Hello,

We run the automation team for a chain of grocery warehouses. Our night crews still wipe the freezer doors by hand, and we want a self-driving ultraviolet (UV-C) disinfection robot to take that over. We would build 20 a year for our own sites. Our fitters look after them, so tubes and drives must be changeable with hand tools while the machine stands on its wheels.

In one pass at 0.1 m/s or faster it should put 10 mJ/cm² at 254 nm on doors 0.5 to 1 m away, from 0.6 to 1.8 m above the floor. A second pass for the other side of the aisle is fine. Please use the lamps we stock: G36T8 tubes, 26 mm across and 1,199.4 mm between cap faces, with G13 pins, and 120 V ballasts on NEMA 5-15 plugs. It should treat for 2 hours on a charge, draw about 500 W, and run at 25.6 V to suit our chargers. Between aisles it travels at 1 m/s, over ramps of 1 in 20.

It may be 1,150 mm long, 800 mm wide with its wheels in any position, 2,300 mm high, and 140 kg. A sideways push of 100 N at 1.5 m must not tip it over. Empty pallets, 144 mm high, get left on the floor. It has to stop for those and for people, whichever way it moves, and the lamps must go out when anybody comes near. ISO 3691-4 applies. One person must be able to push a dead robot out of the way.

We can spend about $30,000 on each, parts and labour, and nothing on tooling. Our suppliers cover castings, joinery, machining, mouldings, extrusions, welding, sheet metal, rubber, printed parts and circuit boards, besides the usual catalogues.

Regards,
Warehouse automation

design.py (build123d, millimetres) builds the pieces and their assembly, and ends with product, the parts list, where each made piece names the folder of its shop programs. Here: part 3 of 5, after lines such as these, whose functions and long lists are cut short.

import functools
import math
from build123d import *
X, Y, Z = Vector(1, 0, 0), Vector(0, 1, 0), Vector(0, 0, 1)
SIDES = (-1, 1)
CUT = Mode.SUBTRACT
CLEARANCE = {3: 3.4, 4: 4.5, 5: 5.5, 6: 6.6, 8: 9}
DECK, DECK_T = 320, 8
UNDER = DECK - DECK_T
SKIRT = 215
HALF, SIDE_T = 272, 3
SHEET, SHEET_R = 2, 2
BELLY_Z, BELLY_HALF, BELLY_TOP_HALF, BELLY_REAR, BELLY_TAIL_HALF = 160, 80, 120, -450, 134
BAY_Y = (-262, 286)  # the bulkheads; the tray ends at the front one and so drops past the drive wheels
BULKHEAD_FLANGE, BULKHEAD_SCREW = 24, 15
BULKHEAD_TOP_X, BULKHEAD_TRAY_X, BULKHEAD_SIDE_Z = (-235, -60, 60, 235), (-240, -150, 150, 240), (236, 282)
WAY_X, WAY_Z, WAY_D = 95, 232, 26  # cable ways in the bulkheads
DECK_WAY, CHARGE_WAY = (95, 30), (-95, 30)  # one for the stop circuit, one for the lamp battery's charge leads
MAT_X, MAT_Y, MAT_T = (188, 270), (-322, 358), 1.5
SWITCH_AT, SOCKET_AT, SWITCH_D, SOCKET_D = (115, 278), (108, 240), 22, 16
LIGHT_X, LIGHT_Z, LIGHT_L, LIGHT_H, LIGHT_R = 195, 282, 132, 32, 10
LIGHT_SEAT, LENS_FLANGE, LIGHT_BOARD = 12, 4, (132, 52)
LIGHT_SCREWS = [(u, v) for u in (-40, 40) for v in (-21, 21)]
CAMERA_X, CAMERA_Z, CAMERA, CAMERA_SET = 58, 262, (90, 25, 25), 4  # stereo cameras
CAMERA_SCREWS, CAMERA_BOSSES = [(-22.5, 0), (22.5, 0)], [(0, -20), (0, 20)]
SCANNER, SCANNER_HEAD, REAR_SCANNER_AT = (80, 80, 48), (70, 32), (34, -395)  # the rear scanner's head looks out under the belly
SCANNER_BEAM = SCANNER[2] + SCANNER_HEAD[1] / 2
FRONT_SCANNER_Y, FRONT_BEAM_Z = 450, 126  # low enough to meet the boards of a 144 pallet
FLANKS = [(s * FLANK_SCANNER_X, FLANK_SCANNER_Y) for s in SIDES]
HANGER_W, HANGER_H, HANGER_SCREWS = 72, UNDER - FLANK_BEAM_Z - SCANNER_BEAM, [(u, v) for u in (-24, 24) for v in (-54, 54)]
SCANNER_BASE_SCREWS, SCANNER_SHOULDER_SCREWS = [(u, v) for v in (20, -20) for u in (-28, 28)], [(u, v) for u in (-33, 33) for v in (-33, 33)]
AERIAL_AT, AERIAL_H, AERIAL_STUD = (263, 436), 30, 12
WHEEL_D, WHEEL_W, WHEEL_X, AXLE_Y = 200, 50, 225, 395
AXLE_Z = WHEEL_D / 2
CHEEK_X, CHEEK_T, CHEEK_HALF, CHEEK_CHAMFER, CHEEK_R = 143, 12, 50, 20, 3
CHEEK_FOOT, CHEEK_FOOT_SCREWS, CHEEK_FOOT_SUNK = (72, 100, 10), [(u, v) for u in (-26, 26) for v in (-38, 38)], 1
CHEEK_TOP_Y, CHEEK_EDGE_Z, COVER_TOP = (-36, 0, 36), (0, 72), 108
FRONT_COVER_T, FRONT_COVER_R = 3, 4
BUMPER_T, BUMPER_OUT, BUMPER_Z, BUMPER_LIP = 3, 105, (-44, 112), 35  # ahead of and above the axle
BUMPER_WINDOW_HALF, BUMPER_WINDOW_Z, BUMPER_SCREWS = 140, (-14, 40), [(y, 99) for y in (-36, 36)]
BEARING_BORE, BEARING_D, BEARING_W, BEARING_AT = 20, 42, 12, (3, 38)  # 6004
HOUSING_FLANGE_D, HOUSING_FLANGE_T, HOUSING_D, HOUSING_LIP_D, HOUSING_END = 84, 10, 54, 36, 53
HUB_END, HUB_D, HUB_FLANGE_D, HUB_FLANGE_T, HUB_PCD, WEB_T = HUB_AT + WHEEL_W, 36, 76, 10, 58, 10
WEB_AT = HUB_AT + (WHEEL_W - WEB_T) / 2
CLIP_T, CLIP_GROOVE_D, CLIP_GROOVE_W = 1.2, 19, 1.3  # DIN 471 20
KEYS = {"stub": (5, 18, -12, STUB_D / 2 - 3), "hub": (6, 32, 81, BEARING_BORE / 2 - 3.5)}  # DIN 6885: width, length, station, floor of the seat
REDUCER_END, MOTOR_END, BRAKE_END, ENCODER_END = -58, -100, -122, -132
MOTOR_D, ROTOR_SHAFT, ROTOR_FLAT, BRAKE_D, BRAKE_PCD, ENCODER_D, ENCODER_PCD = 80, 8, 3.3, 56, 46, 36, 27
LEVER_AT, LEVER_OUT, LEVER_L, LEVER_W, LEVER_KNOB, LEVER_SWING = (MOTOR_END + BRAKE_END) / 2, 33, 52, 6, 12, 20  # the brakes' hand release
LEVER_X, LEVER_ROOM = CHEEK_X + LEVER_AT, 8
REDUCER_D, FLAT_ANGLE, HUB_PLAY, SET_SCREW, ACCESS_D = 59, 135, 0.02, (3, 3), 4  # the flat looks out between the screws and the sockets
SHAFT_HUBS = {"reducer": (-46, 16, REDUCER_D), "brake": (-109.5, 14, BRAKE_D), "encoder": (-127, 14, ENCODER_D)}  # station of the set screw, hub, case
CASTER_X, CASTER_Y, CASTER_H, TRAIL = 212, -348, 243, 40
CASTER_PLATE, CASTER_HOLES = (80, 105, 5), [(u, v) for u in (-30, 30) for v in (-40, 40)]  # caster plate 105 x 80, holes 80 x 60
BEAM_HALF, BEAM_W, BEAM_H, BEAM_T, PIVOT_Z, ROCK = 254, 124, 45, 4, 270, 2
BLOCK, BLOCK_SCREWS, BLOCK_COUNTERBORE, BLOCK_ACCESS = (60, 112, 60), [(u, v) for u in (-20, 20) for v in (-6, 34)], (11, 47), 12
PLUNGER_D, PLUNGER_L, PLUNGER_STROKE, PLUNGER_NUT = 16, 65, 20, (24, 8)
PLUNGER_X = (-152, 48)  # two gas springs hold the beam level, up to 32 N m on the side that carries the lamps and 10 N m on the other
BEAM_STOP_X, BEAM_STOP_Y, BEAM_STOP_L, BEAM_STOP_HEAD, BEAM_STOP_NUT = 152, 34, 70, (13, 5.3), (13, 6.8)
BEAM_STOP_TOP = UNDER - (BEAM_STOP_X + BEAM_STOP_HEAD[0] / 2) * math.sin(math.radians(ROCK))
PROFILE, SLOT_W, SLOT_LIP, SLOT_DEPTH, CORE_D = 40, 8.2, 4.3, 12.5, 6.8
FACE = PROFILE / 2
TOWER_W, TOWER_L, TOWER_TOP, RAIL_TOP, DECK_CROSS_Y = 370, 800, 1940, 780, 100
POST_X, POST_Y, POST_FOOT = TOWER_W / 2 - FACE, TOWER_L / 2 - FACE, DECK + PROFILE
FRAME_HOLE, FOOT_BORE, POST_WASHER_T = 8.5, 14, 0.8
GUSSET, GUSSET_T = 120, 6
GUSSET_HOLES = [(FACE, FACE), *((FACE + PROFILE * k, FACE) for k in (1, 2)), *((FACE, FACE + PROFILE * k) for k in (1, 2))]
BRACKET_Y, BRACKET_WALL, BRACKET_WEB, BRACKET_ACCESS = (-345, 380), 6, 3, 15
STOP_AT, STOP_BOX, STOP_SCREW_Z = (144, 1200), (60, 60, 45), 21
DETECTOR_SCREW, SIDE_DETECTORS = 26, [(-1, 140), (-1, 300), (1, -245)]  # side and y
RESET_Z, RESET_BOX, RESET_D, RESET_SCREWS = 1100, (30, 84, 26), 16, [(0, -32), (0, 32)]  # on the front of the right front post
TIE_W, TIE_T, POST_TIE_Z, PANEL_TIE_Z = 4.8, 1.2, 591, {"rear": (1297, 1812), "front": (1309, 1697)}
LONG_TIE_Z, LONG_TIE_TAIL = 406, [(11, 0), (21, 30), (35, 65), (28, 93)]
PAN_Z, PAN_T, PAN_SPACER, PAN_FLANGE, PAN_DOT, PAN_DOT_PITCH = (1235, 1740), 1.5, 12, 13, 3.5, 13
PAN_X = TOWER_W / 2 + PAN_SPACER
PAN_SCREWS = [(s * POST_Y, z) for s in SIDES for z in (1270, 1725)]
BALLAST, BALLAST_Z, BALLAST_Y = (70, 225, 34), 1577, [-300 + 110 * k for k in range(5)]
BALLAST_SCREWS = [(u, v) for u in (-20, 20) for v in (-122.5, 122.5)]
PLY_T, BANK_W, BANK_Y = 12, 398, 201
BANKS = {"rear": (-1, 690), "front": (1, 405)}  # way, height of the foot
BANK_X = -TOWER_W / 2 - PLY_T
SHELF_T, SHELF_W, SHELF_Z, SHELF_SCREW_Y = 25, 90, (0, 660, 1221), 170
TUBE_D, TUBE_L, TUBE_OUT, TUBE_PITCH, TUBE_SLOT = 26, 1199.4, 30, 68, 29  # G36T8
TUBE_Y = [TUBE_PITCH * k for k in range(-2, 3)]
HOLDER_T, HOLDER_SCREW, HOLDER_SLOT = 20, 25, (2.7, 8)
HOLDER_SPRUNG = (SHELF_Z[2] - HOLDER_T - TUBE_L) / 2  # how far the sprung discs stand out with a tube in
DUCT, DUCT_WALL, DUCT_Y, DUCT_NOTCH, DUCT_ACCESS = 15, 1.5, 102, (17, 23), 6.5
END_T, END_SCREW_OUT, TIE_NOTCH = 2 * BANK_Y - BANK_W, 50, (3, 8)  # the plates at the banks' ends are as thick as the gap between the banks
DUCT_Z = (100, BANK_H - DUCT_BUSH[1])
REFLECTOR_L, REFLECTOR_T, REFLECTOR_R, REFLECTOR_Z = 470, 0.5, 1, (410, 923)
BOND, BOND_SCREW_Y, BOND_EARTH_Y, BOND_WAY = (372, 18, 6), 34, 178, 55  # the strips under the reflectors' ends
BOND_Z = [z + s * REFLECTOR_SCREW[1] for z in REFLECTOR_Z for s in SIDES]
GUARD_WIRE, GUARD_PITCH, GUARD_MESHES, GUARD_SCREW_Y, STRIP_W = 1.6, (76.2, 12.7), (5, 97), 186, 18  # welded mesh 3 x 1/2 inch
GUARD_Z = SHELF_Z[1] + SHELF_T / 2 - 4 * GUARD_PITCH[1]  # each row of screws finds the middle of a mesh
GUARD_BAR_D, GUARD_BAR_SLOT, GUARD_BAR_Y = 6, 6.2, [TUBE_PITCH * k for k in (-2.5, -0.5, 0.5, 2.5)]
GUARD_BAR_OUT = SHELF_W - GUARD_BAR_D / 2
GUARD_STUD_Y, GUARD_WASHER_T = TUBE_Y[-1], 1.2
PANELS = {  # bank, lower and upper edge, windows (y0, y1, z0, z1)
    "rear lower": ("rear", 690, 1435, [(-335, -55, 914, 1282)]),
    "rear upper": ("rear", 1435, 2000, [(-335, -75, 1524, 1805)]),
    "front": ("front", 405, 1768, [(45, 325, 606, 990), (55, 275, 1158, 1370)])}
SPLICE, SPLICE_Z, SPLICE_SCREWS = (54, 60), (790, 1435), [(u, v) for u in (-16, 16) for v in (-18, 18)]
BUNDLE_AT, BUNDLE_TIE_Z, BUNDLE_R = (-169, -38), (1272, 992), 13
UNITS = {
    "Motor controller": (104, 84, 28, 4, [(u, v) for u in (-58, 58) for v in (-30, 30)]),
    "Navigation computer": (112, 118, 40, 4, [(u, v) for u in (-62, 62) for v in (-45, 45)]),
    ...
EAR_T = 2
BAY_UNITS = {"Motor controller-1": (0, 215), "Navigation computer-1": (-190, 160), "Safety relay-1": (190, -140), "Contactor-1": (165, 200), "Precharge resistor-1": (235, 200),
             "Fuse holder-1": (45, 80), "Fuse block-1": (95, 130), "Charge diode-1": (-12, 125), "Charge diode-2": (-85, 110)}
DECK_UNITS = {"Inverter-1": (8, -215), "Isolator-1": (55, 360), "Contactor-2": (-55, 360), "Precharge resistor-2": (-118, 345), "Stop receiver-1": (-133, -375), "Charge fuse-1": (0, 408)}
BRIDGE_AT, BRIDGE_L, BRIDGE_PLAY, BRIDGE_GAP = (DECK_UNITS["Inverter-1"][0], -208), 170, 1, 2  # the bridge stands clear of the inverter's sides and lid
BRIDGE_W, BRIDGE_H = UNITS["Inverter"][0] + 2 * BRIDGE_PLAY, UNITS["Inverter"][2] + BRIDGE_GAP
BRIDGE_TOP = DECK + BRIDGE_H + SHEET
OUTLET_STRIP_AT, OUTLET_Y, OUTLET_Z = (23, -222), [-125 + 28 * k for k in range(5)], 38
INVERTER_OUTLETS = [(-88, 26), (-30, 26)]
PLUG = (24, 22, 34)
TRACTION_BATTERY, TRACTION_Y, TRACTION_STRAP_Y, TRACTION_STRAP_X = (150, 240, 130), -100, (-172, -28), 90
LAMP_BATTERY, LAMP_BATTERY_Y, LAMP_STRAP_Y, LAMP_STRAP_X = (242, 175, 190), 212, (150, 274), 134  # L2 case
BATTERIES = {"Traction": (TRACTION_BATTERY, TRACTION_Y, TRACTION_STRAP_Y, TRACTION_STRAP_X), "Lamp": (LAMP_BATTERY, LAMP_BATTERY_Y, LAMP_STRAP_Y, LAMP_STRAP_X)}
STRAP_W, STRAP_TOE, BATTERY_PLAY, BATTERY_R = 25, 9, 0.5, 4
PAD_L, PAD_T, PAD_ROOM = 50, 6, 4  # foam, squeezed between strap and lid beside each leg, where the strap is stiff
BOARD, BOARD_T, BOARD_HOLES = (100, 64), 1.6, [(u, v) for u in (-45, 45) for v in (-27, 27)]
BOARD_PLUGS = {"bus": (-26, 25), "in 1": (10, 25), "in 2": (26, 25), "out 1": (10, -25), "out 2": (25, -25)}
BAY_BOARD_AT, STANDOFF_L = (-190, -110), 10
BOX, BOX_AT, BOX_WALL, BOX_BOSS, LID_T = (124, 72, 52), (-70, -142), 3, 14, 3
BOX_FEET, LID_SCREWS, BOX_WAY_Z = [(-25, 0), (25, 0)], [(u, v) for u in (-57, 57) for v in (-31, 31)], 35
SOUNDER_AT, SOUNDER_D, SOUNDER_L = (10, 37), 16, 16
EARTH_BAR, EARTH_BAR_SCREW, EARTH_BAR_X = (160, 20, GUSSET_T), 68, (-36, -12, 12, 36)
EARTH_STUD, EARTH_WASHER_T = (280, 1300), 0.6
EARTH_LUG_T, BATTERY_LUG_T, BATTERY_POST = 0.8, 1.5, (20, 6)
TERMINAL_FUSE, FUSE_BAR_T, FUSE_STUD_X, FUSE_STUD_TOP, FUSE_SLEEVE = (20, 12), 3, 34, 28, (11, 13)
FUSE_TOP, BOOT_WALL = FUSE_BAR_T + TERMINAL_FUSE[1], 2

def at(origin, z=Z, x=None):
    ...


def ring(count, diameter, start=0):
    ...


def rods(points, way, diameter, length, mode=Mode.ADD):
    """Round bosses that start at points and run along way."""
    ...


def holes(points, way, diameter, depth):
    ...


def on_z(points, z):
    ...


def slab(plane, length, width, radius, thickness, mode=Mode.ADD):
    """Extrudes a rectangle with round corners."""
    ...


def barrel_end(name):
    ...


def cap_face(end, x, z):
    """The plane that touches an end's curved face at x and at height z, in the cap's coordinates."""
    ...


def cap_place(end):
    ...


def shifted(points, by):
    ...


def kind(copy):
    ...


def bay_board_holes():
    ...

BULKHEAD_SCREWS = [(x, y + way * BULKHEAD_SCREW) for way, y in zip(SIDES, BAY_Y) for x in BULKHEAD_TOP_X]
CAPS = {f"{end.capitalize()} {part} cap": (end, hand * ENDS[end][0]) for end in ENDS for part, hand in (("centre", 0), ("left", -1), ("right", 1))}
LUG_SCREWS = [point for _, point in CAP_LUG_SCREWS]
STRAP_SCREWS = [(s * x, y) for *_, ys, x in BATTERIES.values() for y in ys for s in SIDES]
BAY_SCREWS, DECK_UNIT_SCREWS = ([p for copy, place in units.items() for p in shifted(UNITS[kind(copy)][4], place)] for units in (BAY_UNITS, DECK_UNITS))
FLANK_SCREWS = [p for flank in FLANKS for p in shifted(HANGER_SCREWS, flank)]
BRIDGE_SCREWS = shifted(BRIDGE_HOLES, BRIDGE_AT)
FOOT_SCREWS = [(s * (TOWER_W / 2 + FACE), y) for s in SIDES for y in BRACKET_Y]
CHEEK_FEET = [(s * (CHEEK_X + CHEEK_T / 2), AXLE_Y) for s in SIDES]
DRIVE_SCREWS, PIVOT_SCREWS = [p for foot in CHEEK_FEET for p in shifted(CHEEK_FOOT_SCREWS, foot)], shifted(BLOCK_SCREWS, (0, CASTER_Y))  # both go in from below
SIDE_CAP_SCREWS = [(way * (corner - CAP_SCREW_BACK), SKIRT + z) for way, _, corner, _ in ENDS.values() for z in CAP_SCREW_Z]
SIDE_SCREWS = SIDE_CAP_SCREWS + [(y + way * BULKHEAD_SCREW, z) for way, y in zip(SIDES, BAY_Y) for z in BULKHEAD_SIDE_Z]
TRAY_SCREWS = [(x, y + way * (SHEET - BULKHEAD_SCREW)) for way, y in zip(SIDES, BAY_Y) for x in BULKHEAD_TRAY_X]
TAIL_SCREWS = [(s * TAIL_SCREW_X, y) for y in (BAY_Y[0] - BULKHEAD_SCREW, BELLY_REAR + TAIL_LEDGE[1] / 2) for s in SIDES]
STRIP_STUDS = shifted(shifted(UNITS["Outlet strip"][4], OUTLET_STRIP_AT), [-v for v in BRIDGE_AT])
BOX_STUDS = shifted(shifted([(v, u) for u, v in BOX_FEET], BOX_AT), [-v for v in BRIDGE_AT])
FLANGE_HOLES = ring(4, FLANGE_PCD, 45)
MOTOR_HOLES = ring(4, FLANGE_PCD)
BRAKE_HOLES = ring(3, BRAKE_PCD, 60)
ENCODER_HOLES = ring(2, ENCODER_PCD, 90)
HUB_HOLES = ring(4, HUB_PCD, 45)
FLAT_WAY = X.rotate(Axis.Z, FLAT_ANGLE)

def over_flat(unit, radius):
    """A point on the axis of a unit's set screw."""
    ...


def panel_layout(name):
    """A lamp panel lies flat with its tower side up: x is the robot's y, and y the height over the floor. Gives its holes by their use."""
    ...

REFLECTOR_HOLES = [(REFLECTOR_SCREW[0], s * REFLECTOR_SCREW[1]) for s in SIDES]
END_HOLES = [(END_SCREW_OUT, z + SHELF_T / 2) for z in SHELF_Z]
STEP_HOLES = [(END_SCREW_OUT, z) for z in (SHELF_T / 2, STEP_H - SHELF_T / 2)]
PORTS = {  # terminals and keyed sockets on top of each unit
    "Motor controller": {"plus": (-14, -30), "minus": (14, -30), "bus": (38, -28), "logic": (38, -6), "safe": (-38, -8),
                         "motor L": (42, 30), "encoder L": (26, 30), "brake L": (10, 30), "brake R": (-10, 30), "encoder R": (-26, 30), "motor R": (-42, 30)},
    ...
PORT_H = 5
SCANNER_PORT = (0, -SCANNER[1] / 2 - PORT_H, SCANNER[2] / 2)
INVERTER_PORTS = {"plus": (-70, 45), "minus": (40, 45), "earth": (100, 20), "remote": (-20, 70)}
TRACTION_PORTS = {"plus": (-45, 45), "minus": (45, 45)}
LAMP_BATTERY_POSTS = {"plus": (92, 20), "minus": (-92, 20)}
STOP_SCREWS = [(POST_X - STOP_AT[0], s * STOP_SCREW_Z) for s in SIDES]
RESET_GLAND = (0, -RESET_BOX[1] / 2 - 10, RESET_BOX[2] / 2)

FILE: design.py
def make_relay_box():
    length, width, height = BOX
    with BuildPart() as box:
        slab(Plane.XY, length, width, 5, height)
        slab(Plane.XY.offset(BOX_WALL), length - 2 * BOX_WALL, width - 2 * BOX_WALL, 2, height, CUT)
        rods(on_z(BOARD_HOLES, 0), Z, 7.5, BOX_BOSS)
        rods(on_z(LID_SCREWS, 0), Z, 8, height)
        holes(on_z(BOARD_HOLES, BOX_BOSS), -Z, 2.3, 12)
        holes(on_z(LID_SCREWS, height), -Z, 2.3, 12)
        holes(on_z(BOX_FEET, 0), Z, CLEARANCE[4], BOX_WALL)
        holes([(length / 2, 0, BOX_WAY_Z)], -X, WAY_D, BOX_WALL)
        holes([(SOUNDER_AT[0], width / 2, SOUNDER_AT[1])], -Y, SOUNDER_D + 0.4, BOX_WALL)
    return box.part


def make_relay_box_lid():
    with BuildPart() as lid:
        slab(Plane.XY, *BOX[:2], 5, LID_T)
        chamfer(lid.edges().group_by(Axis.Z)[-1], 1)
        holes(on_z(LID_SCREWS, 0), Z, CLEARANCE[3], LID_T)
    return lid.part


# ---------------------------------------------------------------- where the copies lie

def spots(place, points, z, way=Z):
    """Places on the level z of a piece that lies at place, each looking along way."""
    return [place * at((u, v, z), way) for u, v in points]


def hanging(x, y, drop=0, x_dir=-X):
    return at((x, y, UNDER - drop), -Z, x_dir)


def on_lamp_side(y, z, out=0):
    return at((BANK_X - out, y, z), -X, -Y)


def gusset(corner, along, out):
    """A joining plate under a corner of the frame: its place, and the places of its five holes on the profiles' face."""
    place = at(Vector(corner) + out * GUSSET_T / 2, along.cross(-Z), along)
    return place, [at(Vector(corner) + along * u - Z * v, out, along if u > FACE else Z) for u, v in GUSSET_HOLES]


WORLD = Location()
DRIVES = [at((s * CHEEK_X, AXLE_Y, AXLE_Z), X * s, Z) for s in SIDES]
CASTERS = [Pos(s * CASTER_X, CASTER_Y, CASTER_H) for s in SIDES]
BULKHEADS = [at((0, y, 0), Z, X * way) for way, y in zip(SIDES, BAY_Y)]

LIGHTS = [cap_place("rear") * cap_face("rear", -s * LIGHT_X, LIGHT_Z).location for s in SIDES]
EYES = [cap_place("front") * cap_face("front", s * CAMERA_X, CAMERA_Z).location for s in SIDES]
PIVOT = at((0, CASTER_Y, PIVOT_Z), -Y, X)
PAN = at((PAN_X, 0, 0), X, Y)
PLY = at((BANK_X, 0, 0), X, Y)
STOPS = [at((s * STOP_AT[0], -s * TOWER_L / 2, STOP_AT[1]), Y * -s, X * s) for s in (1, -1)]  # on the right rear and left front posts
BRIDGE = Pos(*BRIDGE_AT, DECK)
RELAY_BOX = at((*BOX_AT, BRIDGE_TOP), Z, Y)
BAY_BOARD = hanging(*BAY_BOARD_AT, STANDOFF_L, Y)
OUTLET_STRIP = Pos(*OUTLET_STRIP_AT, BRIDGE_TOP)
INVERTER = Pos(*DECK_UNITS["Inverter-1"], DECK)
DETECTORS = [*(at((0, s * TOWER_L / 2, TOWER_TOP - FACE), Y * s, X * -s) for s in SIDES), *(at((s * TOWER_W / 2, y, TOWER_TOP - FACE), X * s, Y * s) for s, y in SIDE_DETECTORS)]
RESET = at((POST_X, TOWER_L / 2, RESET_Z), Y, -X)
REAR_SCANNER, FRONT_SCANNER = at((*REAR_SCANNER_AT, BELLY_Z + SHEET + SCANNER[2]), -Z, X), at((0, FRONT_SCANNER_Y, FRONT_BEAM_Z + SCANNER_BEAM), -Z, -X)
HANGERS = [hanging(*flank, 0, Y * s) for s, flank in zip(SIDES, FLANKS)]
FLANK_SCANNERS = [place * Pos(0, 0, HANGER_H) for place in HANGERS]
SOUNDER = RELAY_BOX * at((SOUNDER_AT[0], BOX[1] / 2, SOUNDER_AT[1]), Y)
PLUNGERS = [Pos(x, CASTER_Y, UNDER - PLUNGER_L - PLUNGER_STROKE) for x in PLUNGER_X]
END_GUSSETS = [gusset((s * TOWER_W / 2, way * TOWER_L / 2, z), X * -s, Y * way) for z in (RAIL_TOP, TOWER_TOP) for way in SIDES for s in SIDES]
SIDE_GUSSETS = [gusset((TOWER_W / 2, way * TOWER_L / 2, TOWER_TOP), Y * -way, X) for way in SIDES]
THROUGH = [faces[0] for _, faces in END_GUSSETS[4:]]  # these screws pass through a post into a top rail
GUSSET_SCREWS = [(k + 1, hole, face) for k, (_, faces) in enumerate(END_GUSSETS + SIDE_GUSSETS) for hole, face in zip(GUSSET_HOLES, faces) if face not in THROUGH]
GUSSET_FACES = [face for *_, face in GUSSET_SCREWS]
TIE_FACES = [at((s * x, DECK_CROSS_Y, POST_FOOT), Z, along) for s in SIDES for x, along in ((POST_X, Y), (POST_X - PROFILE, X))]
BRACKET_FACES = [at((s * TOWER_W / 2, y, DECK + FACE), X * s, Y) for s in SIDES for y in BRACKET_Y]
PAN_FACES = [at((TOWER_W / 2, y, z), X, Z) for y, z in PAN_SCREWS]
PANEL_FACES = [at((-TOWER_W / 2, y, z), -X, Z) for name in PANELS for y, z in panel_layout(name)["bolt"]]
STOP_FACES = [stop * at((u, v, 0), Z, Y) for stop in STOPS for u, v in STOP_SCREWS]
DETECTOR_FACES = [place * Pos(s * DETECTOR_SCREW, 0, 0) for place in DETECTORS for s in SIDES]
RESET_FACES = [RESET * at((u, v, 0), Z, Y) for u, v in RESET_SCREWS]
EARTH_BAR_AT = Pos(0, DECK_CROSS_Y, POST_FOOT)
EARTH_BAR_FACES = [EARTH_BAR_AT * Pos(s * EARTH_BAR_SCREW, 0, 0) for s in SIDES]
EARTH_SEATS = [*(EARTH_BAR_AT * at((x, 0, EARTH_BAR[2]), Z, -X) for x in EARTH_BAR_X),  # the bar; then, in each bank, the two lower bonding strips
               *(at((BANK_X - BOND[2], way * (BANK_Y - BOND_EARTH_Y), foot + z), -X, Y * s) for way, foot in BANKS.values() for z, s in zip(BOND_Z, SIDES))]
STUD_FACES = [at((PAN_X, *EARTH_STUD), -X, Z),  # the ballast panel and the two guards
              *(at((BANK_X - SHELF_W - GUARD_WIRE, way * (BANK_Y - GUARD_STUD_Y), foot + SHELF_Z[1] + SHELF_T / 2), X, -Y) for way, foot in BANKS.values())]
STUD_SEATS = STUD_FACES[:1] + [face * Pos(0, 0, GUARD_WIRE + GUARD_WASHER_T) for face in STUD_FACES[1:]]
STRAPS = {"Traction": [hanging(0, y, SHEET) for y in TRACTION_STRAP_Y], "Lamp": [Pos(0, y, DECK + SHEET) for y in LAMP_STRAP_Y]}
SHELVES = {bank: [at((BANK_X, way * BANK_Y, foot + z), Z, Y) for z in SHELF_Z] for bank, (way, foot) in BANKS.items()}
TUBES = [shelves[0] * Pos(y, TUBE_OUT, SHELF_T + HOLDER_T) for shelves in SHELVES.values() for y in TUBE_Y]
TOP_HOLDERS = [shelves[2] * at((y, TUBE_OUT, SHELF_T), -Z) for shelves in SHELVES.values() for y in TUBE_Y]
PANEL_SEATS = [face * Pos(0, 0, PLY_T) for face in PANEL_FACES]
BONDS = [on_lamp_side(way * BANK_Y, foot + z) for way, foot in BANKS.values() for z in BOND_Z]
DUCTS = [shelves[0] * Pos(DUCT_Y, BOND[2], 0) for shelves in SHELVES.values()]
REFLECTORS = [on_lamp_side(way * BANK_Y + y, foot + z, BOND[2]) for way, foot in BANKS.values() for z in REFLECTOR_Z for y in TUBE_Y]
STRIPS = [at((BANK_X - SHELF_W - GUARD_WIRE, way * BANK_Y, foot + z + SHELF_T / 2), -X, Y * -way) for way, foot in BANKS.values() for z in SHELF_Z]
SPLICES = [on_lamp_side(0, z) for z in SPLICE_Z]
END_PLATES = [at((BANK_X, way * (BANK_Y + BANK_W / 2) - END_T * (way < 0), foot), Y, -X) for way, foot in BANKS.values()]
STEP_PLATES = [at((BANK_X, -END_T / 2, BANKS["front"][1] + z), Y, -X) for z in (0, SHELF_Z[2])]
HOLDER_HOLES = [(s * HOLDER_SCREW, 0) for s in SIDES]
LAMP_BATTERY_AT = Pos(0, LAMP_BATTERY_Y, DECK + SHEET)
UNITS_AT = {**{copy: hanging(*place) for copy, place in BAY_UNITS.items()}, **{copy: Pos(*place, DECK) for copy, place in DECK_UNITS.items()}}
PLUS_POST, MINUS_POST = (LAMP_BATTERY_AT * at((*post, LAMP_BATTERY[2] + BATTERY_POST[1]), Z, -Y) for post in LAMP_BATTERY_POSTS.values())
FUSE_STUD = PLUS_POST * Pos(FUSE_STUD_X, 0, 0)
WASHER_T, NUT_WASHER_T = 1.6, 6


def lifted(places, by):
    return [place * Pos(0, 0, by) for place in places]


def beam_nuts(xs, y):
    """A nut over and a nut under the beam's web, on each side."""
    return [at((x, CASTER_Y + y, z), way) for x in xs for z, way in ((CASTER_H + BEAM_T, Z), (CASTER_H, -Z))]


WHERE = {
    "Deck plate": [Pos(0, 0, UNDER)],
    "Deck grommet": spots(WORLD, (DECK_WAY, CHARGE_WAY), UNDER),
    "Deck mat": [Pos(s * sum(MAT_X) / 2, sum(MAT_Y) / 2, DECK) for s in SIDES],
    "Aerial": [Pos(*AERIAL_AT, DECK)],
    "Bulkhead": BULKHEADS,
    "Bulkhead grommet": [place * at((s * WAY_X, 0, WAY_Z), Y) for place in BULKHEADS for s in SIDES],
    "Clinch nut": [p for place in BULKHEADS for p in spots(place, [(x, SHEET - BULKHEAD_SCREW) for x in BULKHEAD_TRAY_X], SKIRT + 2 * SHEET)
                   + [place * at((s * (HALF - SHEET), BULKHEAD_SCREW, z), X * -s) for s in SIDES for z in BULKHEAD_SIDE_Z]],
    "Tail nut": spots(WORLD, TAIL_SCREWS[:2], BELLY_Z + 2 * SHEET),
    "Bulkhead screw": spots(WORLD, BULKHEAD_SCREWS, UNDER - SHEET, -Z),
    **{name: [cap_place(end)] for name, (end, _) in CAPS.items()},
    "Cap insert": [at((s * HALF, y, z), X * s) for s in SIDES for y, z in SIDE_CAP_SCREWS],
    "Lug insert": spots(WORLD, LUG_SCREWS, UNDER),
    "Lug screw": spots(WORLD, LUG_SCREWS, DECK),
    "Tail light lens": LIGHTS[:1],
    "Right tail light lens": LIGHTS[1:],
    "Tail light board": lifted(LIGHTS, -LIGHT_SEAT - LENS_FLANGE - BOARD_T),
    "Lens screw": [p for place in LIGHTS for p in spots(place, LIGHT_SCREWS, -LIGHT_SEAT - LENS_FLANGE - BOARD_T, -Z)],
    "Stereo camera": lifted(EYES, -CAMERA_SET),
    "Camera plate": lifted(EYES, -CAMERA_SET - CAMERA[2] - SHEET),
    "Camera screw": [p for place in EYES for p in spots(place, CAMERA_SCREWS, -CAMERA_SET - CAMERA[2] - SHEET, -Z)],
    "Camera plate screw": [p for place in EYES for p in spots(place, CAMERA_BOSSES, -CAMERA_SET - CAMERA[2] - SHEET, -Z)],
    "Left side plate": [at((-HALF - SIDE_T, 0, SKIRT), X, Y)],
    "Right side plate": [at((HALF, 0, SKIRT), X, Y)],
    "Side screw": [at((s * (HALF + SIDE_T), y, z), X * s) for s in SIDES for y, z in SIDE_SCREWS],
    "Main switch": [at((HALF + SIDE_T, *SWITCH_AT), X)],
    "Switch nut": [at((HALF, *SWITCH_AT), -X)],
    "Charge socket": [at((HALF + SIDE_T, *SOCKET_AT), X)],
    "Socket nut": [at((HALF, *SOCKET_AT), -X)],
    "Belly tray": [WORLD],
    "Tray screw": spots(WORLD, TRAY_SCREWS, SKIRT, -Z),
    "Tail tray": [WORLD],
    "Tail insert": spots(WORLD, TAIL_SCREWS[2:], BELLY_Z + SHEET, -Z),
    "Tail screw": spots(WORLD, TAIL_SCREWS, BELLY_Z, -Z),
    "Safety scanner": [REAR_SCANNER, FRONT_SCANNER, *FLANK_SCANNERS],
    "Scanner hanger": HANGERS,
    "Scanner screw": spots(REAR_SCANNER, SCANNER_SHOULDER_SCREWS, SCANNER[2] + SHEET) + spots(FRONT_SCANNER, SCANNER_BASE_SCREWS[:2], -FRONT_COVER_T, -Z)
                     + [p for place in FLANK_SCANNERS for p in spots(place, SCANNER_BASE_SCREWS, -SHEET, -Z)],
    "Cheek foot": [Pos(*foot, UNDER - CHEEK_FOOT[2]) for foot in CHEEK_FEET],
    "Cheek screw": [p for foot in CHEEK_FEET for p in spots(Pos(*foot), [(0, y) for y in CHEEK_TOP_Y], UNDER)],
    "Drive screw": spots(WORLD, DRIVE_SCREWS, UNDER - CHEEK_FOOT[2] + CHEEK_FOOT_SUNK, -Z),
    "Brake lever": [Pos(s * LEVER_X, AXLE_Y + LEVER_OUT, AXLE_Z) for s in SIDES],
    **{name: DRIVES for name in ("Drive cheek", "Bearing housing", "Drive axle", "Wheel hub", "Drive wheel", "Reducer housing", "Reducer carrier", "Reducer sun",
                                 "Motor stator", "Motor rotor", "Brake body", "Brake disc", "Encoder case", "Encoder disc")},
    **{name: [place * Pos(0, 0, z) for place in DRIVES for z in BEARING_AT] for name in ("Bearing outer ring", "Bearing inner ring")},
    "Bearing spacer": lifted(DRIVES, BEARING_AT[0] + BEARING_W),
    "Circlip": lifted(DRIVES, BEARING_AT[0] - CLIP_T),
    **{f"{seat.capitalize()} key": [place * at((floor, 0, station), X, Z) for place in DRIVES] for seat, (_, _, station, floor) in KEYS.items()},
    "Housing screw": [p for place in DRIVES for p in spots(place, FLANGE_HOLES, CHEEK_T + HOUSING_FLANGE_T)],
    "Motor screw": [p for place in DRIVES for p in spots(place, MOTOR_HOLES, REDUCER_END + 8)],
    "Brake screw": [p for place in DRIVES for p in spots(place, BRAKE_HOLES, BRAKE_END, -Z)],
    "Encoder screw": [p for place in DRIVES for p in spots(place, ENCODER_HOLES, ENCODER_END, -Z)],
    "Hub set screw": [place * at(over_flat(unit, ROTOR_FLAT + SET_SCREW[1]), FLAT_WAY, Z) for place in DRIVES for unit in SHAFT_HUBS],
    "Access plug": [place * at(over_flat(unit, case / 2), FLAT_WAY, Z) for place in DRIVES for unit, (*_, case) in SHAFT_HUBS.items()],
    "Wheel screw": [p for place in DRIVES for p in spots(place, HUB_HOLES, WEB_AT + WEB_T)],
    "Shaft washer": [*lifted(DRIVES, HUB_END), PIVOT * Pos(0, 0, BEAM_W / 2)],
    "Shaft nut": [*lifted(DRIVES, HUB_END + NUT_WASHER_T), PIVOT * Pos(0, 0, BEAM_W / 2 + NUT_WASHER_T)],
    "Drive cover": [at((0, AXLE_Y, AXLE_Z), Z, -X)],
    "Front drive cover": [Pos(0, AXLE_Y, AXLE_Z)],
    "Cover screw": [at((s * (CHEEK_X + CHEEK_T / 2), AXLE_Y + way * (CHEEK_HALF + t), AXLE_Z + z), Y * way) for way, t in zip(SIDES, (SHEET, FRONT_COVER_T)) for s in SIDES for z in CHEEK_EDGE_Z],
    "Front bumper": [Pos(0, AXLE_Y, AXLE_Z)],
    "Bumper screw": [at((s * (CHEEK_X + CHEEK_T + BUMPER_T), AXLE_Y + y, AXLE_Z + z), X * s) for s in SIDES for y, z in BUMPER_SCREWS],
    "Caster beam": [Pos(0, CASTER_Y, CASTER_H)],
    "Pivot block": [PIVOT],
    "Pivot screw": spots(WORLD, PIVOT_SCREWS, UNDER - BLOCK[2] + BLOCK_COUNTERBORE[1], -Z),
    "Pivot bush": [PIVOT * at((0, 0, s * BLOCK[1] / 2), Z * s) for s in SIDES],
    "Pivot pin": [PIVOT * Pos(0, 0, BEAM_W / 2 - BEAM_T)],
    "Plunger body": PLUNGERS,
    "Plunger rod": PLUNGERS,
    "Plunger nut": beam_nuts(PLUNGER_X, 0),
    "Beam stop screw": [Pos(s * BEAM_STOP_X, CASTER_Y + BEAM_STOP_Y, BEAM_STOP_TOP - BEAM_STOP_HEAD[1]) for s in SIDES],
    "Beam stop nut": beam_nuts([s * BEAM_STOP_X for s in SIDES], BEAM_STOP_Y),
    "Caster plate": CASTERS,
    "Caster fork": CASTERS,
    "Caster wheel": [place * at((0, -TRAIL, AXLE_Z - CASTER_H), X) for place in CASTERS],
    "Caster screw": [p for place in CASTERS for p in spots(place, CASTER_HOLES, BEAM_T)],
    "Caster nut": [p for place in CASTERS for p in spots(place, CASTER_HOLES, -CASTER_PLATE[2], -Z)],
    "Traction battery tray": [hanging(0, TRACTION_Y)],
    "Lamp battery tray": [Pos(0, LAMP_BATTERY_Y, DECK)],
    "Traction battery": [hanging(0, TRACTION_Y, SHEET)],
    **{f"{use} battery strap": places for use, places in STRAPS.items()},
    "Battery pad": [p for use, ((width, _, height), *_) in BATTERIES.items() for strap in STRAPS[use]
                    for p in spots(strap, [(s * ((width - PAD_L) / 2 - BATTERY_R), 0) for s in SIDES], height + PAD_ROOM)],
    "Strap screw": spots(WORLD, STRAP_SCREWS[:4], UNDER - 2 * SHEET, -Z) + spots(WORLD, STRAP_SCREWS[4:], DECK + 2 * SHEET),
    **{name: [place for copy, place in UNITS_AT.items() if kind(copy) == name] for name in map(kind, UNITS_AT)},
    "Bay screw": spots(WORLD, BAY_SCREWS + FLANK_SCREWS, UNDER - EAR_T, -Z),
    "Standoff": spots(WORLD, bay_board_holes(), UNDER, -Z),
    "Control board": [BAY_BOARD, RELAY_BOX * Pos(0, 0, BOX_BOSS)],
    "Board screw": spots(BAY_BOARD, BOARD_HOLES, BOARD_T),
    "Inverter bridge": [BRIDGE],
    "Bridge stud": spots(BRIDGE, STRIP_STUDS + BOX_STUDS, BRIDGE_H),
    "Outlet strip": [OUTLET_STRIP],
    "Unit screw": spots(WORLD, DECK_UNIT_SCREWS, DECK + EAR_T) + spots(WORLD, BRIDGE_SCREWS, DECK + SHEET),
    "Bridge nut": spots(OUTLET_STRIP, UNITS["Outlet strip"][4], EAR_T) + spots(RELAY_BOX, BOX_FEET, BOX_WALL),
    "Mains plug": [*(OUTLET_STRIP * at((-UNITS["Outlet strip"][0] / 2, y, OUTLET_Z), -X, -Y) for y in OUTLET_Y),
                   INVERTER * at((INVERTER_OUTLETS[1][0], -UNITS["Inverter"][1] / 2, INVERTER_OUTLETS[1][1]), -Y, X)],
    "Relay box": [RELAY_BOX],
    "Box grommet": [RELAY_BOX * at((BOX[0] / 2, 0, BOX_WAY_Z), -X)],
    "Sounder": [SOUNDER],
    "Sounder nut": [SOUNDER * at((0, 0, -BOX_WALL), -Z)],
    "Relay box lid": [RELAY_BOX * Pos(0, 0, BOX[2])],
    "Box board screw": spots(RELAY_BOX, BOARD_HOLES, BOX_BOSS + BOARD_T),
    "Lid screw": spots(RELAY_BOX, LID_SCREWS, BOX[2] + LID_T),
    "Lamp battery": [LAMP_BATTERY_AT],
    "Fuse bar": [PLUS_POST],
    "Fuse insulator": [FUSE_STUD],
    "Fuse stud": [FUSE_STUD],
    "Terminal fuse": lifted([FUSE_STUD], FUSE_BAR_T),
    "Battery lug": [FUSE_STUD * Pos(0, 0, FUSE_TOP), MINUS_POST],
    "Fuse washer": lifted([FUSE_STUD], FUSE_TOP + BATTERY_LUG_T),
    "Fuse nut": lifted([FUSE_STUD], FUSE_TOP + BATTERY_LUG_T + WASHER_T),
    "Terminal screw": lifted([PLUS_POST], FUSE_BAR_T) + lifted([MINUS_POST], BATTERY_LUG_T),
    "Plus boot": [PLUS_POST],
    "Minus boot": [MINUS_POST],
    "Deck rail": [at((s * POST_X, 0, DECK + FACE), -Y, X) for s in SIDES],
    "Post": [Pos(s * POST_X, way * POST_Y, POST_FOOT) for s in SIDES for way in SIDES],
    **{name: [at((s * POST_X, way * POST_Y, DECK + SLOT_DEPTH - drop), -Z) for s in SIDES for way in SIDES] for name, drop in (("Post washer", 0), ("Post screw", POST_WASHER_T))},
    "Top rail": [at((s * POST_X, 0, TOWER_TOP - FACE), -Y, X) for s in SIDES],
    "Cross rail": [at((0, DECK_CROSS_Y, DECK + FACE), X), *(at((0, way * POST_Y, z - FACE), X) for z in (RAIL_TOP, TOWER_TOP) for way in SIDES)],
    "Slot cover": [at((0, -TOWER_L / 2, RAIL_TOP - FACE), -Y, X)],
    "Joining plate": [place for place, _ in END_GUSSETS + SIDE_GUSSETS],
    "Plate screw": lifted(GUSSET_FACES + TIE_FACES + EARTH_BAR_FACES, GUSSET_T),
    "Through screw": lifted(THROUGH, GUSSET_T),
    "Tie plate": [Pos(s * (POST_X - FACE), DECK_CROSS_Y, POST_FOOT) for s in SIDES],
    "Foot bracket": [at((s * TOWER_W / 2, y, DECK), Z, X * s) for s in SIDES for y in BRACKET_Y],
    "Bracket screw": lifted(BRACKET_FACES, BRACKET_WALL),
    "Foot screw": spots(WORLD, FOOT_SCREWS, DECK + BRACKET_WALL),
    "Slot nut M8": GUSSET_FACES + TIE_FACES + EARTH_BAR_FACES + BRACKET_FACES + PAN_FACES + PANEL_FACES,
    "Slot nut M5": STOP_FACES + DETECTOR_FACES + RESET_FACES,
    "Fitting screw": lifted(STOP_FACES + DETECTOR_FACES + RESET_FACES, 3),
    "Earth bar": [EARTH_BAR_AT],
    "Earth lock washer": EARTH_SEATS + STUD_SEATS,
    "Earth lug": lifted(EARTH_SEATS + STUD_SEATS, EARTH_WASHER_T),
    "Earth screw": lifted(EARTH_SEATS, EARTH_WASHER_T + EARTH_LUG_T),
    "Earth stud": lifted(STUD_FACES[:1], -PAN_T) + lifted(STUD_FACES[1:], -SHEET),
    "Earth nut": lifted(STUD_SEATS, EARTH_WASHER_T + EARTH_LUG_T),
    "Emergency stop box": STOPS,
    "Emergency stop button": lifted(STOPS, STOP_BOX[2]),
    "Reset button": [RESET],
    "Person detector": DETECTORS,
    "Ballast panel": [PAN],
    "Panel spacer": PAN_FACES,
    "Ballast panel screw": lifted(PAN_FACES, PAN_SPACER + PAN_T),
    "Ballast": [at((PAN_X, y, BALLAST_Z), -X, -Y) for y in BALLAST_Y],
    "Ballast screw": [p for y in BALLAST_Y for p in spots(PAN, shifted(BALLAST_SCREWS, (y, BALLAST_Z)), PAN_T)],
    "Ballast nut": [p for y in BALLAST_Y for p in spots(PAN, shifted(BALLAST_SCREWS, (y, BALLAST_Z)), -EAR_T, -Z)],
    **{f"{name.capitalize()} lamp panel": [PLY] for name in PANELS},
    "Panel washer": PANEL_SEATS,
    "Panel screw": lifted(PANEL_SEATS, WASHER_T),
    "Bottom shelf": [shelves[0] for shelves in SHELVES.values()],
    "Guide shelf": [place for shelves in SHELVES.values() for place in shelves[1:]],
    "Shelf screw": [p for name in PANELS for p in spots(PLY, panel_layout(name)["shelf"], PLY_T)],
    "End plate": END_PLATES,
    "Step plate": STEP_PLATES,
    "End screw": [p for place, way in zip(END_PLATES, SIDES) for p in spots(place, END_HOLES, END_T * (way > 0), Z * way)]
                 + [p for place in STEP_PLATES for hole, way in zip(STEP_HOLES, SIDES) for p in spots(place, [hole], END_T * (way > 0), Z * way)],
    "Bonding strip": BONDS,
    "Strip screw": [p for place in BONDS for p in spots(place, [(s * BOND_SCREW_Y, 0) for s in SIDES], BOND[2])],
    "Wire duct": DUCTS,
    "Duct bush": [place * at((0, DUCT / 2, z), Z * s) for place in DUCTS for z, s in zip(DUCT_Z, SIDES)],
    "Duct screw": [place * at((0, DUCT_WALL, z), Y) for place in DUCTS for z in BOND_Z],
    "Reflector": REFLECTORS,
    "Reflector screw": [p for place in REFLECTORS for p in spots(place, REFLECTOR_HOLES, REFLECTOR_T)],
    "Splice plate": SPLICES,
    "Splice screw": [p for place in SPLICES for p in spots(place, SPLICE_SCREWS, SHEET)],
    "Lamp holder": TUBES + TOP_HOLDERS,
    "Holder screw": [p for place in TUBES for p in spots(place, HOLDER_HOLES, 0)] + [p for place in TOP_HOLDERS for p in spots(place, HOLDER_HOLES, -HOLDER_T, -Z)],
    "UV-C lamp tube": lifted(TUBES, HOLDER_SPRUNG),
    "Guard bar": [shelves[0] * Pos(y, GUARD_BAR_OUT, 0) for shelves in SHELVES.values() for y in GUARD_BAR_Y],
    "Lamp guard": [on_lamp_side(way * BANK_Y, foot + GUARD_Z, SHELF_W) for way, foot in BANKS.values()],
    "Guard strip": [place for k, place in enumerate(STRIPS) if k % 3 != 1],
    "Guard earth strip": STRIPS[1::3],
    "Guard washer": lifted(STUD_FACES[1:], GUARD_WIRE),
    "Guard screw": [p for place in STRIPS for p in spots(place, [(s * GUARD_SCREW_Y, 0) for s in SIDES], SHEET)],
    "Post tie": [Pos(-POST_X, -POST_Y, POST_TIE_Z)],
    "Long tie": [at((POST_X, -POST_Y, LONG_TIE_Z), Z, -Y)],
    "Panel tie": [Pos(-POST_X, BANKS[bank][0] * POST_Y, z) for bank, heights in PANEL_TIE_Z.items() for z in heights],
    "Bundle tie": [Pos(-TOWER_W / 2, BUNDLE_AT[1], z) for z in BUNDLE_TIE_Z]}


def copies(name, piece):
    return [place * piece for place in WHERE[name]]


# ---------------------------------------------------------------- wiring

def port(place, point, way):
    """A terminal at point on a piece that lies at place, and the way that a cable leaves it."""
    start = (place * Pos(point)).position
    return start, (place * Pos(Vector(point) + way)).position - start


def top_port(name, key, number=1):
    return port(WHERE[name][number - 1], (*PORTS[name][key], UNITS[name][2] + PORT_H), Z)


def board_port(number, key):
    return port(WHERE["Control board"][number - 1], (*BOARD_PLUGS[key], BOARD_T), Z)

def cable(d, finish, start, out, *via):
    """A cable from the terminal start, straight for out, by the corners via, to a last straight and a last terminal. Each corner is rounded as far as its straights allow."""
    *corners, back, end = via
    points = [start[0], start[0] + start[1] * out, *map(Vector, corners), end[0] + end[1] * back, end[0]]
    ways, lengths = zip(*(((b - a).normalized(), (b - a).length) for a, b in zip(points, points[1:])))
    turns = [0, *(math.tan(math.radians(a.get_angle(b)) / 2) for a, b in zip(ways, ways[1:])), 0]
    through = [(points[0], ways[0])]
    for k in range(1, len(points) - 1):
        if turns[k] > 0.01:
            radius = min(12 * d, *(0.98 * lengths[j] / (turns[j] + turns[j + 1]) for j in (k - 1, k)))
            a, b = ways[k - 1], ways[k]
            middle = points[k] + (b - a).normalized() * radius * (math.hypot(1, turns[k]) - 1)
            through += [(points[k] - a * radius * turns[k], a), (middle, (a + b).normalized()), (points[k] + b * radius * turns[k], b)]
    through.append((points[-1], ways[-1]))
    kept = [p for k, p in enumerate(through) if k in (0, len(through) - 1) or min((p[0] - q[0]).length for q in (through[k - 1], through[-1])) > d]
    return {"d": d, "finish": finish, "through": [["frame", [round(v, 2) for v in p], [round(v, 3) for v in way]] for p, way in kept]}


def slung(d, finish, start, level, end, *plan):
    """A cable between two terminals that point up or down, along one level by the corners plan."""
    return cable(d, finish, start, abs(start[0].Z - level), *on_z(plan, level), abs(end[0].Z - level), end)


def led(d, finish, start, level, plan, *via):
    """A cable from a terminal that points up or down, along one level by the corners plan, and on by via."""
    return cable(d, finish, start, abs(start[0].Z - level), *on_z(plan, level), *via)


def through_bulkhead(way, side, u, v):
    """A straight through a bulkhead's grommet, u outward of its middle and v above it."""
    return [(side * (WAY_X + u), BAY_Y[way > 0] + way * y, WAY_Z + v) for y in (-24, 30)]


JACKET, RED, WHITE = "#151214 rubber", "#d8432c rubber", "#d9d6cf rubber"
LAMP_RED, LAMP_BLUE, EARTH = "#d8432c plastic", "#56527c plastic", "#5c9c34 plastic"  # PTFE, which UV-C does not crack


def base_cables():  # under the deck
    battery = {key: port(WHERE["Traction battery"][0], (u, TRACTION_BATTERY[1] / 2 + PORT_H, v), Y) for key, (u, v) in TRACTION_PORTS.items()}
    switch_in, switch_out = (port(WHERE["Main switch"][0], (u, 0, -36), -Z) for u in (-5, 5))
    controller, computer, relay, fuses, contactor, diode = (functools.partial(top_port, name) for name in ("Motor controller", "Navigation computer", "Safety relay", "Fuse block", "Contactor", "Charge diode"))
    socket = [port(WHERE["Charge socket"][0], (u, v, -22), -Z) for u, v in ring(3, 8, 60)]
    rear, front, left, right = (port(place, SCANNER_PORT, -Y) for place in WHERE["Safety scanner"])
    lights = [port(place, (0, 0, 0), -Z) for place in WHERE["Tail light board"]]
    eyes = [port(place, (-34 * side, 0, -CAMERA[2]), -Z) for side, place in zip(SIDES, WHERE["Stereo camera"])]

    def to_drive(side, key):
        inlet, u, v = {"motor": ((48, 0, -79), 4, -3), "encoder": ((24, 3 * side, -127), -1.5, 3), "brake": ((33, 0, -113), -2, -7), "speed": ((24, -3 * side, -127), -6, -2.5)}[key]
        end = port(DRIVES[side > 0], inlet, X)
        return *through_bulkhead(1, side, u, v), WAY_Z - 15 + 2 * v - end[0].Z, end

    def to_light(side):
        return *through_bulkhead(-1, side, 0, 0), (side * WAY_X, -312, 225), (side * WAY_X, -432, 225), (side * 130, -440, 262), 14, lights[side > 0]

    return [
        cable(5, RED, battery["plus"], 12, (40, 55, 248), 37, top_port("Fuse holder", "in")),
        cable(5, RED, top_port("Fuse holder", "out"), 30, (150, 100, 255), 50, switch_in),
        cable(5, RED, switch_out, 40, (170, 150, 232), 31, contactor("in")),
        cable(5, JACKET, battery["minus"], 70, (-14, 150, 245), 34, controller("minus")),
        slung(5, RED, contactor("out"), 246, controller("plus")),
        slung(2.5, RED, contactor("in"), 254, top_port("Precharge resistor", "in")),
        slung(2.5, RED, contactor("out"), 254, top_port("Precharge resistor", "out")),
        slung(5, RED, contactor("in"), 246, fuses("in")),
        # drives
        led(6, JACKET, controller("motor L"), 256, [(-70, 260)], *to_drive(-1, "motor")),
        led(6, JACKET, controller("motor R"), 251, [(85, 250)], *to_drive(1, "motor")),
        led(4, JACKET, controller("encoder L"), 253, [], *to_drive(-1, "encoder")),
        led(4, JACKET, controller("encoder R"), 254, [(70, 270)], *to_drive(1, "encoder")),
        led(3, JACKET, controller("brake L"), 243, [(-80, 250)], *to_drive(-1, "brake")),
        led(3, JACKET, controller("brake R"), 224, [(70, 280)], *to_drive(1, "brake")),
        # charging
        led(5, JACKET, diode("in"), 271, [(65, 115)], 30, socket[0]),
        led(5, JACKET, diode("in", 2), 253, [(130, 105)], 30, socket[2]),
        led(3, JACKET, relay("pilot"), 257, [(270, 30)], 20, socket[1]),
        slung(3, RED, diode("plus"), 272, fuses("charge")),
        slung(3, JACKET, diode("minus"), 269, controller("minus")),
        # logic
        slung(3, RED, fuses("logic"), 257, computer("plus")),
        slung(3, RED, fuses("controller"), 259, controller("logic")),
        slung(3, JACKET, controller("minus"), 250, computer("minus")),
        slung(4, JACKET, controller("bus"), 252, computer("bus")),
        slung(4, JACKET, computer("board"), 252, board_port(1, "bus"), (-140, -20)),
        slung(4, JACKET, computer("relay"), 247, relay("supply"), (120, 25)),
        led(4, JACKET, computer("camera L"), 223, [], *through_bulkhead(1, -1, 4, 4.5), 35, eyes[0]),
        led(4, JACKET, computer("camera R"), 244, [(70, 250)], *through_bulkhead(1, 1, 4, 4.5), 35, eyes[1]),
        led(3, JACKET, computer("aerial"), 246, [(-175, 265)], *through_bulkhead(1, -1, -3, 7.5), (-60, 335, 270), (225, 328, 270), 30, port(WHERE["Aerial"][0], (0, 0, -AERIAL_STUD), -Z)),
        led(3, JACKET, board_port(1, "out 1"), 290, [], *to_light(-1)),
        led(3, JACKET, board_port(1, "out 2"), 288, [(-90, -225)], *to_light(1)),
        # stop circuit
        led(4, JACKET, relay("rear scanner"), 257, [], *through_bulkhead(-1, 1, -4, -5), 24, rear),
        led(4, JACKET, relay("front scanner"), 222, [(40, 280)], *through_bulkhead(1, 1, -6.5, 3), (0, 355, 215), (0, 368, 180), 22, front),
        led(4, JACKET, relay("left scanner"), 233, [(150, -75), (50, 55)], 20, left),
        led(4, JACKET, relay("right scanner"), 246, [(175, -50)], 20, right),
        led(4, JACKET, relay("speed L"), 240, [(10, 150)], *to_drive(-1, "speed")),
        led(4, JACKET, relay("speed R"), 244, [(165, -80)], *to_drive(1, "speed")),
        slung(4, JACKET, relay("torque off"), 233, controller("safe")),
        slung(3, JACKET, relay("coil"), 242, contactor("coil"), (150, 5)),
        slung(3, JACKET, relay("drive state"), 238, contactor("state"), (165, -15)),
        slung(3, JACKET, relay("state"), 243, board_port(1, "in 2"), (65, -225), (-125, -225)),
        slung(3, JACKET, relay("charging"), 257, board_port(1, "in 1"), (-55, -255))]


def deck_cables():
    inverter = {key: port(INVERTER, (u, UNITS["Inverter"][1] / 2 + 10, v), Y) for key, (u, v) in INVERTER_PORTS.items()}
    isolator = [port(WHERE["Isolator"][0], (s * 12, -UNITS["Isolator"][1] / 2 - PORT_H, 25), -Y) for s in SIDES]
    plus, minus = (port(place, barrel_end("Battery lug"), Y) for place in WHERE["Battery lug"])
    charge_plus, charge_minus = shifted(ring(2, 8, 180), CHARGE_WAY)
    contactor = functools.partial(top_port, "Contactor", number=2)
    ways = dict(zip(("stop", "reset", "lamp coil", "lamp state", "people", "receiver", "lamps"), shifted(ring(7, 12, 20), DECK_WAY)))
    box_x, box_y, box_z = BOX_AT[0], BOX_AT[1] + BOX[0] / 2, BRIDGE_TOP + BOX_WAY_Z
    stops = [port(place, (-14, -STOP_BOX[1] / 2 - 14, 18), -Y) for place in STOPS]
    slot = POST_X - 12
    round_post = [(POST_X + u, v - POST_Y, z) for (u, v), z in zip(ring(4, 82, 135) * 3, (500, 568, 632, 710, 785, 840, 898, 958, 1015))]

    def into_box(key, u):
        end = board_port(2, key)
        return (box_x + u, box_y + 30, box_z), (box_x + u, box_y - 16, box_z), box_z - end[0].Z, end

    def from_relay(d, finish, key, level, top, *via):
        """A cable from the safety relay along level, and up through the deck to top."""
        start = top_port("Safety relay", key)
        return cable(d, finish, start, start[0].Z - level, (*ways[key], level), (*ways[key], top), *via)

    def detector(number, side):
        return port(DETECTORS[number - 1], (side * 8, -17, 9), -Y)

    return [
        cable(7, JACKET, plus, 28, (140, 255, 465), (150, 325, 410), (67, 305, 420), 24, isolator[1]),
        cable(7, JACKET, isolator[0], 24, (10, 308, 430), 65, contactor("out")),
        cable(7, JACKET, contactor("in"), 40, (-150, 325, 410), (-150, 90, 400), (-61, 50, 390), 40, inverter["plus"]),
        cable(7, JACKET, minus, 30, (20, 245, 550), (110, 280, 548), (190, 235, 470), (140, 90, 400), (49, 55, 395), 40, inverter["minus"]),
        *(slung(2.5, RED, contactor(key), level, top_port("Precharge resistor", key, 2), *plan) for key, level, plan in (("in", 382, ()), ("out", 392, [(-62, 390), (-100, 385)]))),
        slung(5, RED, contactor("out"), 396, top_port("Charge fuse", "in")),
        led(3, RED, top_port("Charge diode", "plus", 2), 276, [(-70, 90), charge_plus], (*charge_plus, 378), (-138, 80, 378), (-138, 325, 378), (-130, 420, 372), 22, top_port("Charge fuse", "out")),
        led(3, JACKET, top_port("Charge diode", "minus", 2), 268, [(-100, 90), charge_minus], (*charge_minus, 345), (20, 20, 345), 25, inverter["minus"]),
        cable(7, JACKET, port(WHERE["Mains plug"][-1], (0, 0, PLUG[2]), Z), 26, (-72, -447, 370), (-108, -408, 424), (-114, -340, 423), (-126, -60, 425), (-100, 10, 480), (5, 20, 470), 40,
              port(OUTLET_STRIP, (-18, UNITS["Outlet strip"][1] / 2 + 10, 45), Y)),
        from_relay(4, JACKET, "lamps", 254, 410, *into_box("bus", -3)),
        cable(3, JACKET, inverter["remote"], 45, (-50, 15, 425), *into_box("out 2", 3)),
        *(cable(1.5, finish, port(WHERE["Control board"][1], (BOARD_PLUGS["out 1"][0] + u, BOARD_PLUGS["out 1"][1], BOARD_T), Z), SOUNDER_AT[1] - BOX_BOSS - BOARD_T,
                10, port(SOUNDER, (u, 0, -SOUNDER_L), -Z)) for finish, u in ((RED, -1.25), (JACKET, 1.25))),
        from_relay(3, JACKET, "lamp coil", 252, 440, (-133, 75, 440), (-133, 325, 432), 58, contactor("coil")),
        from_relay(3, JACKET, "lamp state", 247, 446, (-133, 70, 446), (-133, 325, 440), 68, contactor("state")),
        from_relay(3, WHITE, "receiver", 250, 380, (20, 0, 385), (-133, -10, 385), (-133, -300, 385), (-133, -335, 462), 28, top_port("Stop receiver", "out")),
        from_relay(4, JACKET, "stop", 242, 385, (140, -10, 395), (140, -300, 400), *round_post, 50, stops[0]),
        led(4, JACKET, top_port("Safety relay", "stop"), 246, [DECK_WAY], (*DECK_WAY, 464), (-142, 62, 464), (-142, 300, 460), (-125, POST_Y, 512), (6 - slot, POST_Y, 575), (6 - slot, POST_Y, 1000),
            (-136, POST_Y + 4, 1040), (-130, 418, 1090), 30, stops[1]),
        from_relay(4, WHITE, "reset", 238, 374, (138, 80, 374), (138, 335, 374), (132, POST_Y - 8, 440), (slot - 6, POST_Y, 560), (slot - 6, POST_Y, 900), (136, POST_Y + 4, 940), (140, 413, 985),
                   30, port(RESET, RESET_GLAND, -Y)),
        from_relay(3, JACKET, "people", 257, 455, (-142, 60, 456), (-142, 300, 452), (-125, POST_Y, 500), (-slot, POST_Y, 540), (-slot, POST_Y, 1830), (-125, POST_Y, 1868), (-30, 390, 1872),
                   30, detector(2, -1)),
        cable(3, JACKET, detector(2, 1), 16, (-45, 372, 1886), (-150, 330, 1880), 24, detector(4, -1)),
        slung(3, JACKET, detector(4, 1), 1885, detector(3, -1)),
        cable(3, JACKET, detector(3, 1), 24, (-POST_X, 70, 1894), (-POST_X, -320, 1894), (-130, -370, 1888), (-45, -380, 1889), 14, detector(1, -1)),
        cable(3, JACKET, detector(1, 1), 14, (45, -380, 1889), (130, -370, 1890), (POST_X, -320, 1890), (POST_X, -265, 1890), 13, detector(5, -1))]


def earth_cables():
    rear, front, pan, supply, *strips, pan_stud, rear_guard, front_guard = (port(place, barrel_end("Earth lug"), Y) for place in WHERE["Earth lug"])
    u, v = INVERTER_PORTS["earth"]
    slot = POST_X - 12
    found = [cable(3, EARTH, port(INVERTER, (u, UNITS["Inverter"][1] / 2 + 10, v), Y), 22, (55, 5, 345), 45, supply),
             cable(3, EARTH, pan, 22, (50, 70, 382), (133, 105, 382), (133, 340, 382), (125, POST_Y, 450), (slot, POST_Y, 510), (slot, POST_Y, 1190), (122, POST_Y, 1235), (125, 322, EARTH_STUD[1]), 22, pan_stud)]
    for (way, foot), start, guard, lowest, second, via in zip(BANKS.values(), (rear, front), (rear_guard, front_guard), strips[::2], strips[1::2],
                                                             ([(-140, 25, 470), (-168, -12, 640), (-150, -18, 800)], [(-95, 30, 520)])):
        y, z = lowest[0].Y, foot + BOND_Z[0] + BOND_WAY
        found.append(cable(3, EARTH, start, 30, *via, (BANK_X + 45, y, z), (BANK_X + 5, y, z), z - lowest[0].Z, lowest))
        found.append(cable(3, EARTH, guard, 45, (BANK_X - 50, y, second[0].Z - 60), 45, second))
    return found


def ballast_port(number, u, height):
    """The cord and the lamp leads leave a ballast at its upper end."""
    return port(WHERE["Ballast"][number], (u, BALLAST[1] / 2, height), Y)


def lamp_cables():
    found, (bundle_x, bundle_y) = [], BUNDLE_AT
    for k, (u, v) in enumerate(ring(5, 12.6, 36)):  # a cord from the outlet strip to each ballast
        plug = port(WHERE["Mains plug"][k], (0, 0, PLUG[2]), Z)
        y = plug[0].Y
        loop = [(-150 - 6 * k, y + 40, 505), (-150 + 20 * k, y + 150, 590)] if k < 2 else [(-105, y + 50, 505 + 8 * k), (50 - 20 * k, 20 + 12 * k, 495 + 12 * k), (-130, 40, 560)]
        tied = [(bundle_x + u, bundle_y + v, z) for z in (720, BUNDLE_TIE_Z[1] + 40)]
        slack = [(bundle_x + 8 + 2 * u, bundle_y + 6 + 2.5 * v, 1140), (bundle_x + u, bundle_y + v, BUNDLE_TIE_Z[0] - 35), (bundle_x + u, bundle_y + v, 1345 - 2.5 * u)]
        sweep = [(-55 + u, -55 + v, 1412 - u), (25 + 2 * u, -60 + 3 * v, 1520), (85, -20 + 0.3 * BALLAST_Y[k], 1620 + 2 * u), (128, BALLAST_Y[k], 1725)]
        found.append(cable(7, JACKET, plug, 45 + 5 * k, *loop, *tied, *slack, *sweep, 36, ballast_port(k, 0, 18)))
    for n in range(len(TUBES)):  # a twin lead from each end of each tube to its ballast
        bank, k = ("rear", "front")[n // 5], n % 5
        way, foot = BANKS[bank]
        top = max(high for b, _, high, *_ in PANELS.values() if b == bank)
        du, dv = ring(5, 5.6, 90)[k]
        for row, finish in enumerate((LAMP_RED, LAMP_BLUE)):
            u, v = 3.4 * (k - 2), 3.4 * row
            gather = (-110 if way < 0 else 110) + 4 * u
            over = [(BANK_X - 14, gather, top + 14 + v), (-160, gather, top + 16 + v)]
            span = [(-25 + v, -100 + u, 1975), (38 + v, -100 + u, 1860), (75, -105 + 2 * u, 1745 + v)] if way < 0 else [(-100, 130 + u, 1800 + 3 * v), (10, 120 + 2 * u, 1785 + 3 * v)]
            end = ballast_port(n // 2, (-1, 1)[n % 2] * (10 + 18 * row), 22)
            if row:
                start = port(TUBES[n], (14 if k < 4 else -14, -TUBE_D / 2, -HOLDER_T / 2), -Y)
                rise = [(BANK_X - BOND[2] - DUCT / 2 - 0.4 - dv, way * BANK_Y + DUCT_Y + du, foot + z) for z in (DUCT_Z[0] - 35, DUCT_Z[1] + 35)]
                found.append(cable(3, finish, start, 12, *rise, *over, *span, 42, end))
            else:
                found.append(cable(3, finish, port(TOP_HOLDERS[n], (0, 0, -HOLDER_T), -Z), 30, *over, *span, 34, end))
    return found


# ---------------------------------------------------------------- order of assembly

def named(piece, *numbers):
    return [f"{piece}-{n}" for n in numbers or range(1, len(WHERE[piece]) + 1)]


def share(piece, part, parts=2):
    """The numbers of one of several equal shares of a piece's copies; part counts from 1."""
    each = len(WHERE[piece]) // parts
    return range(each * (part - 1) + 1, each * part + 1)


def put(names, way=None, travel=60):
    return {"put": names, **({"from": [round(v, 4) for v in way], "travel": travel} if way is not None else {})}


def axis(piece, number=1, along=Z):
    return port(WHERE[piece][number - 1], (0, 0, 0), along)[1]


def driven(piece, numbers=(), travel=35, along=Z):
    """Steps that put copies in along their own axes, one step for each direction."""
    steps = {}
    for n in numbers or range(1, len(WHERE[piece]) + 1):
        steps.setdefault(tuple(round(v, 4) + 0 for v in axis(piece, n, along)), []).append(f"{piece}-{n}")
    return [put(names, way, travel) for way, names in steps.items()]


def group(name, steps, way=None, travel=60):
    """Builds a group aside, and puts it in."""
    return [{"group": name, "steps": steps}, put([f"@{name}"], way, travel)]
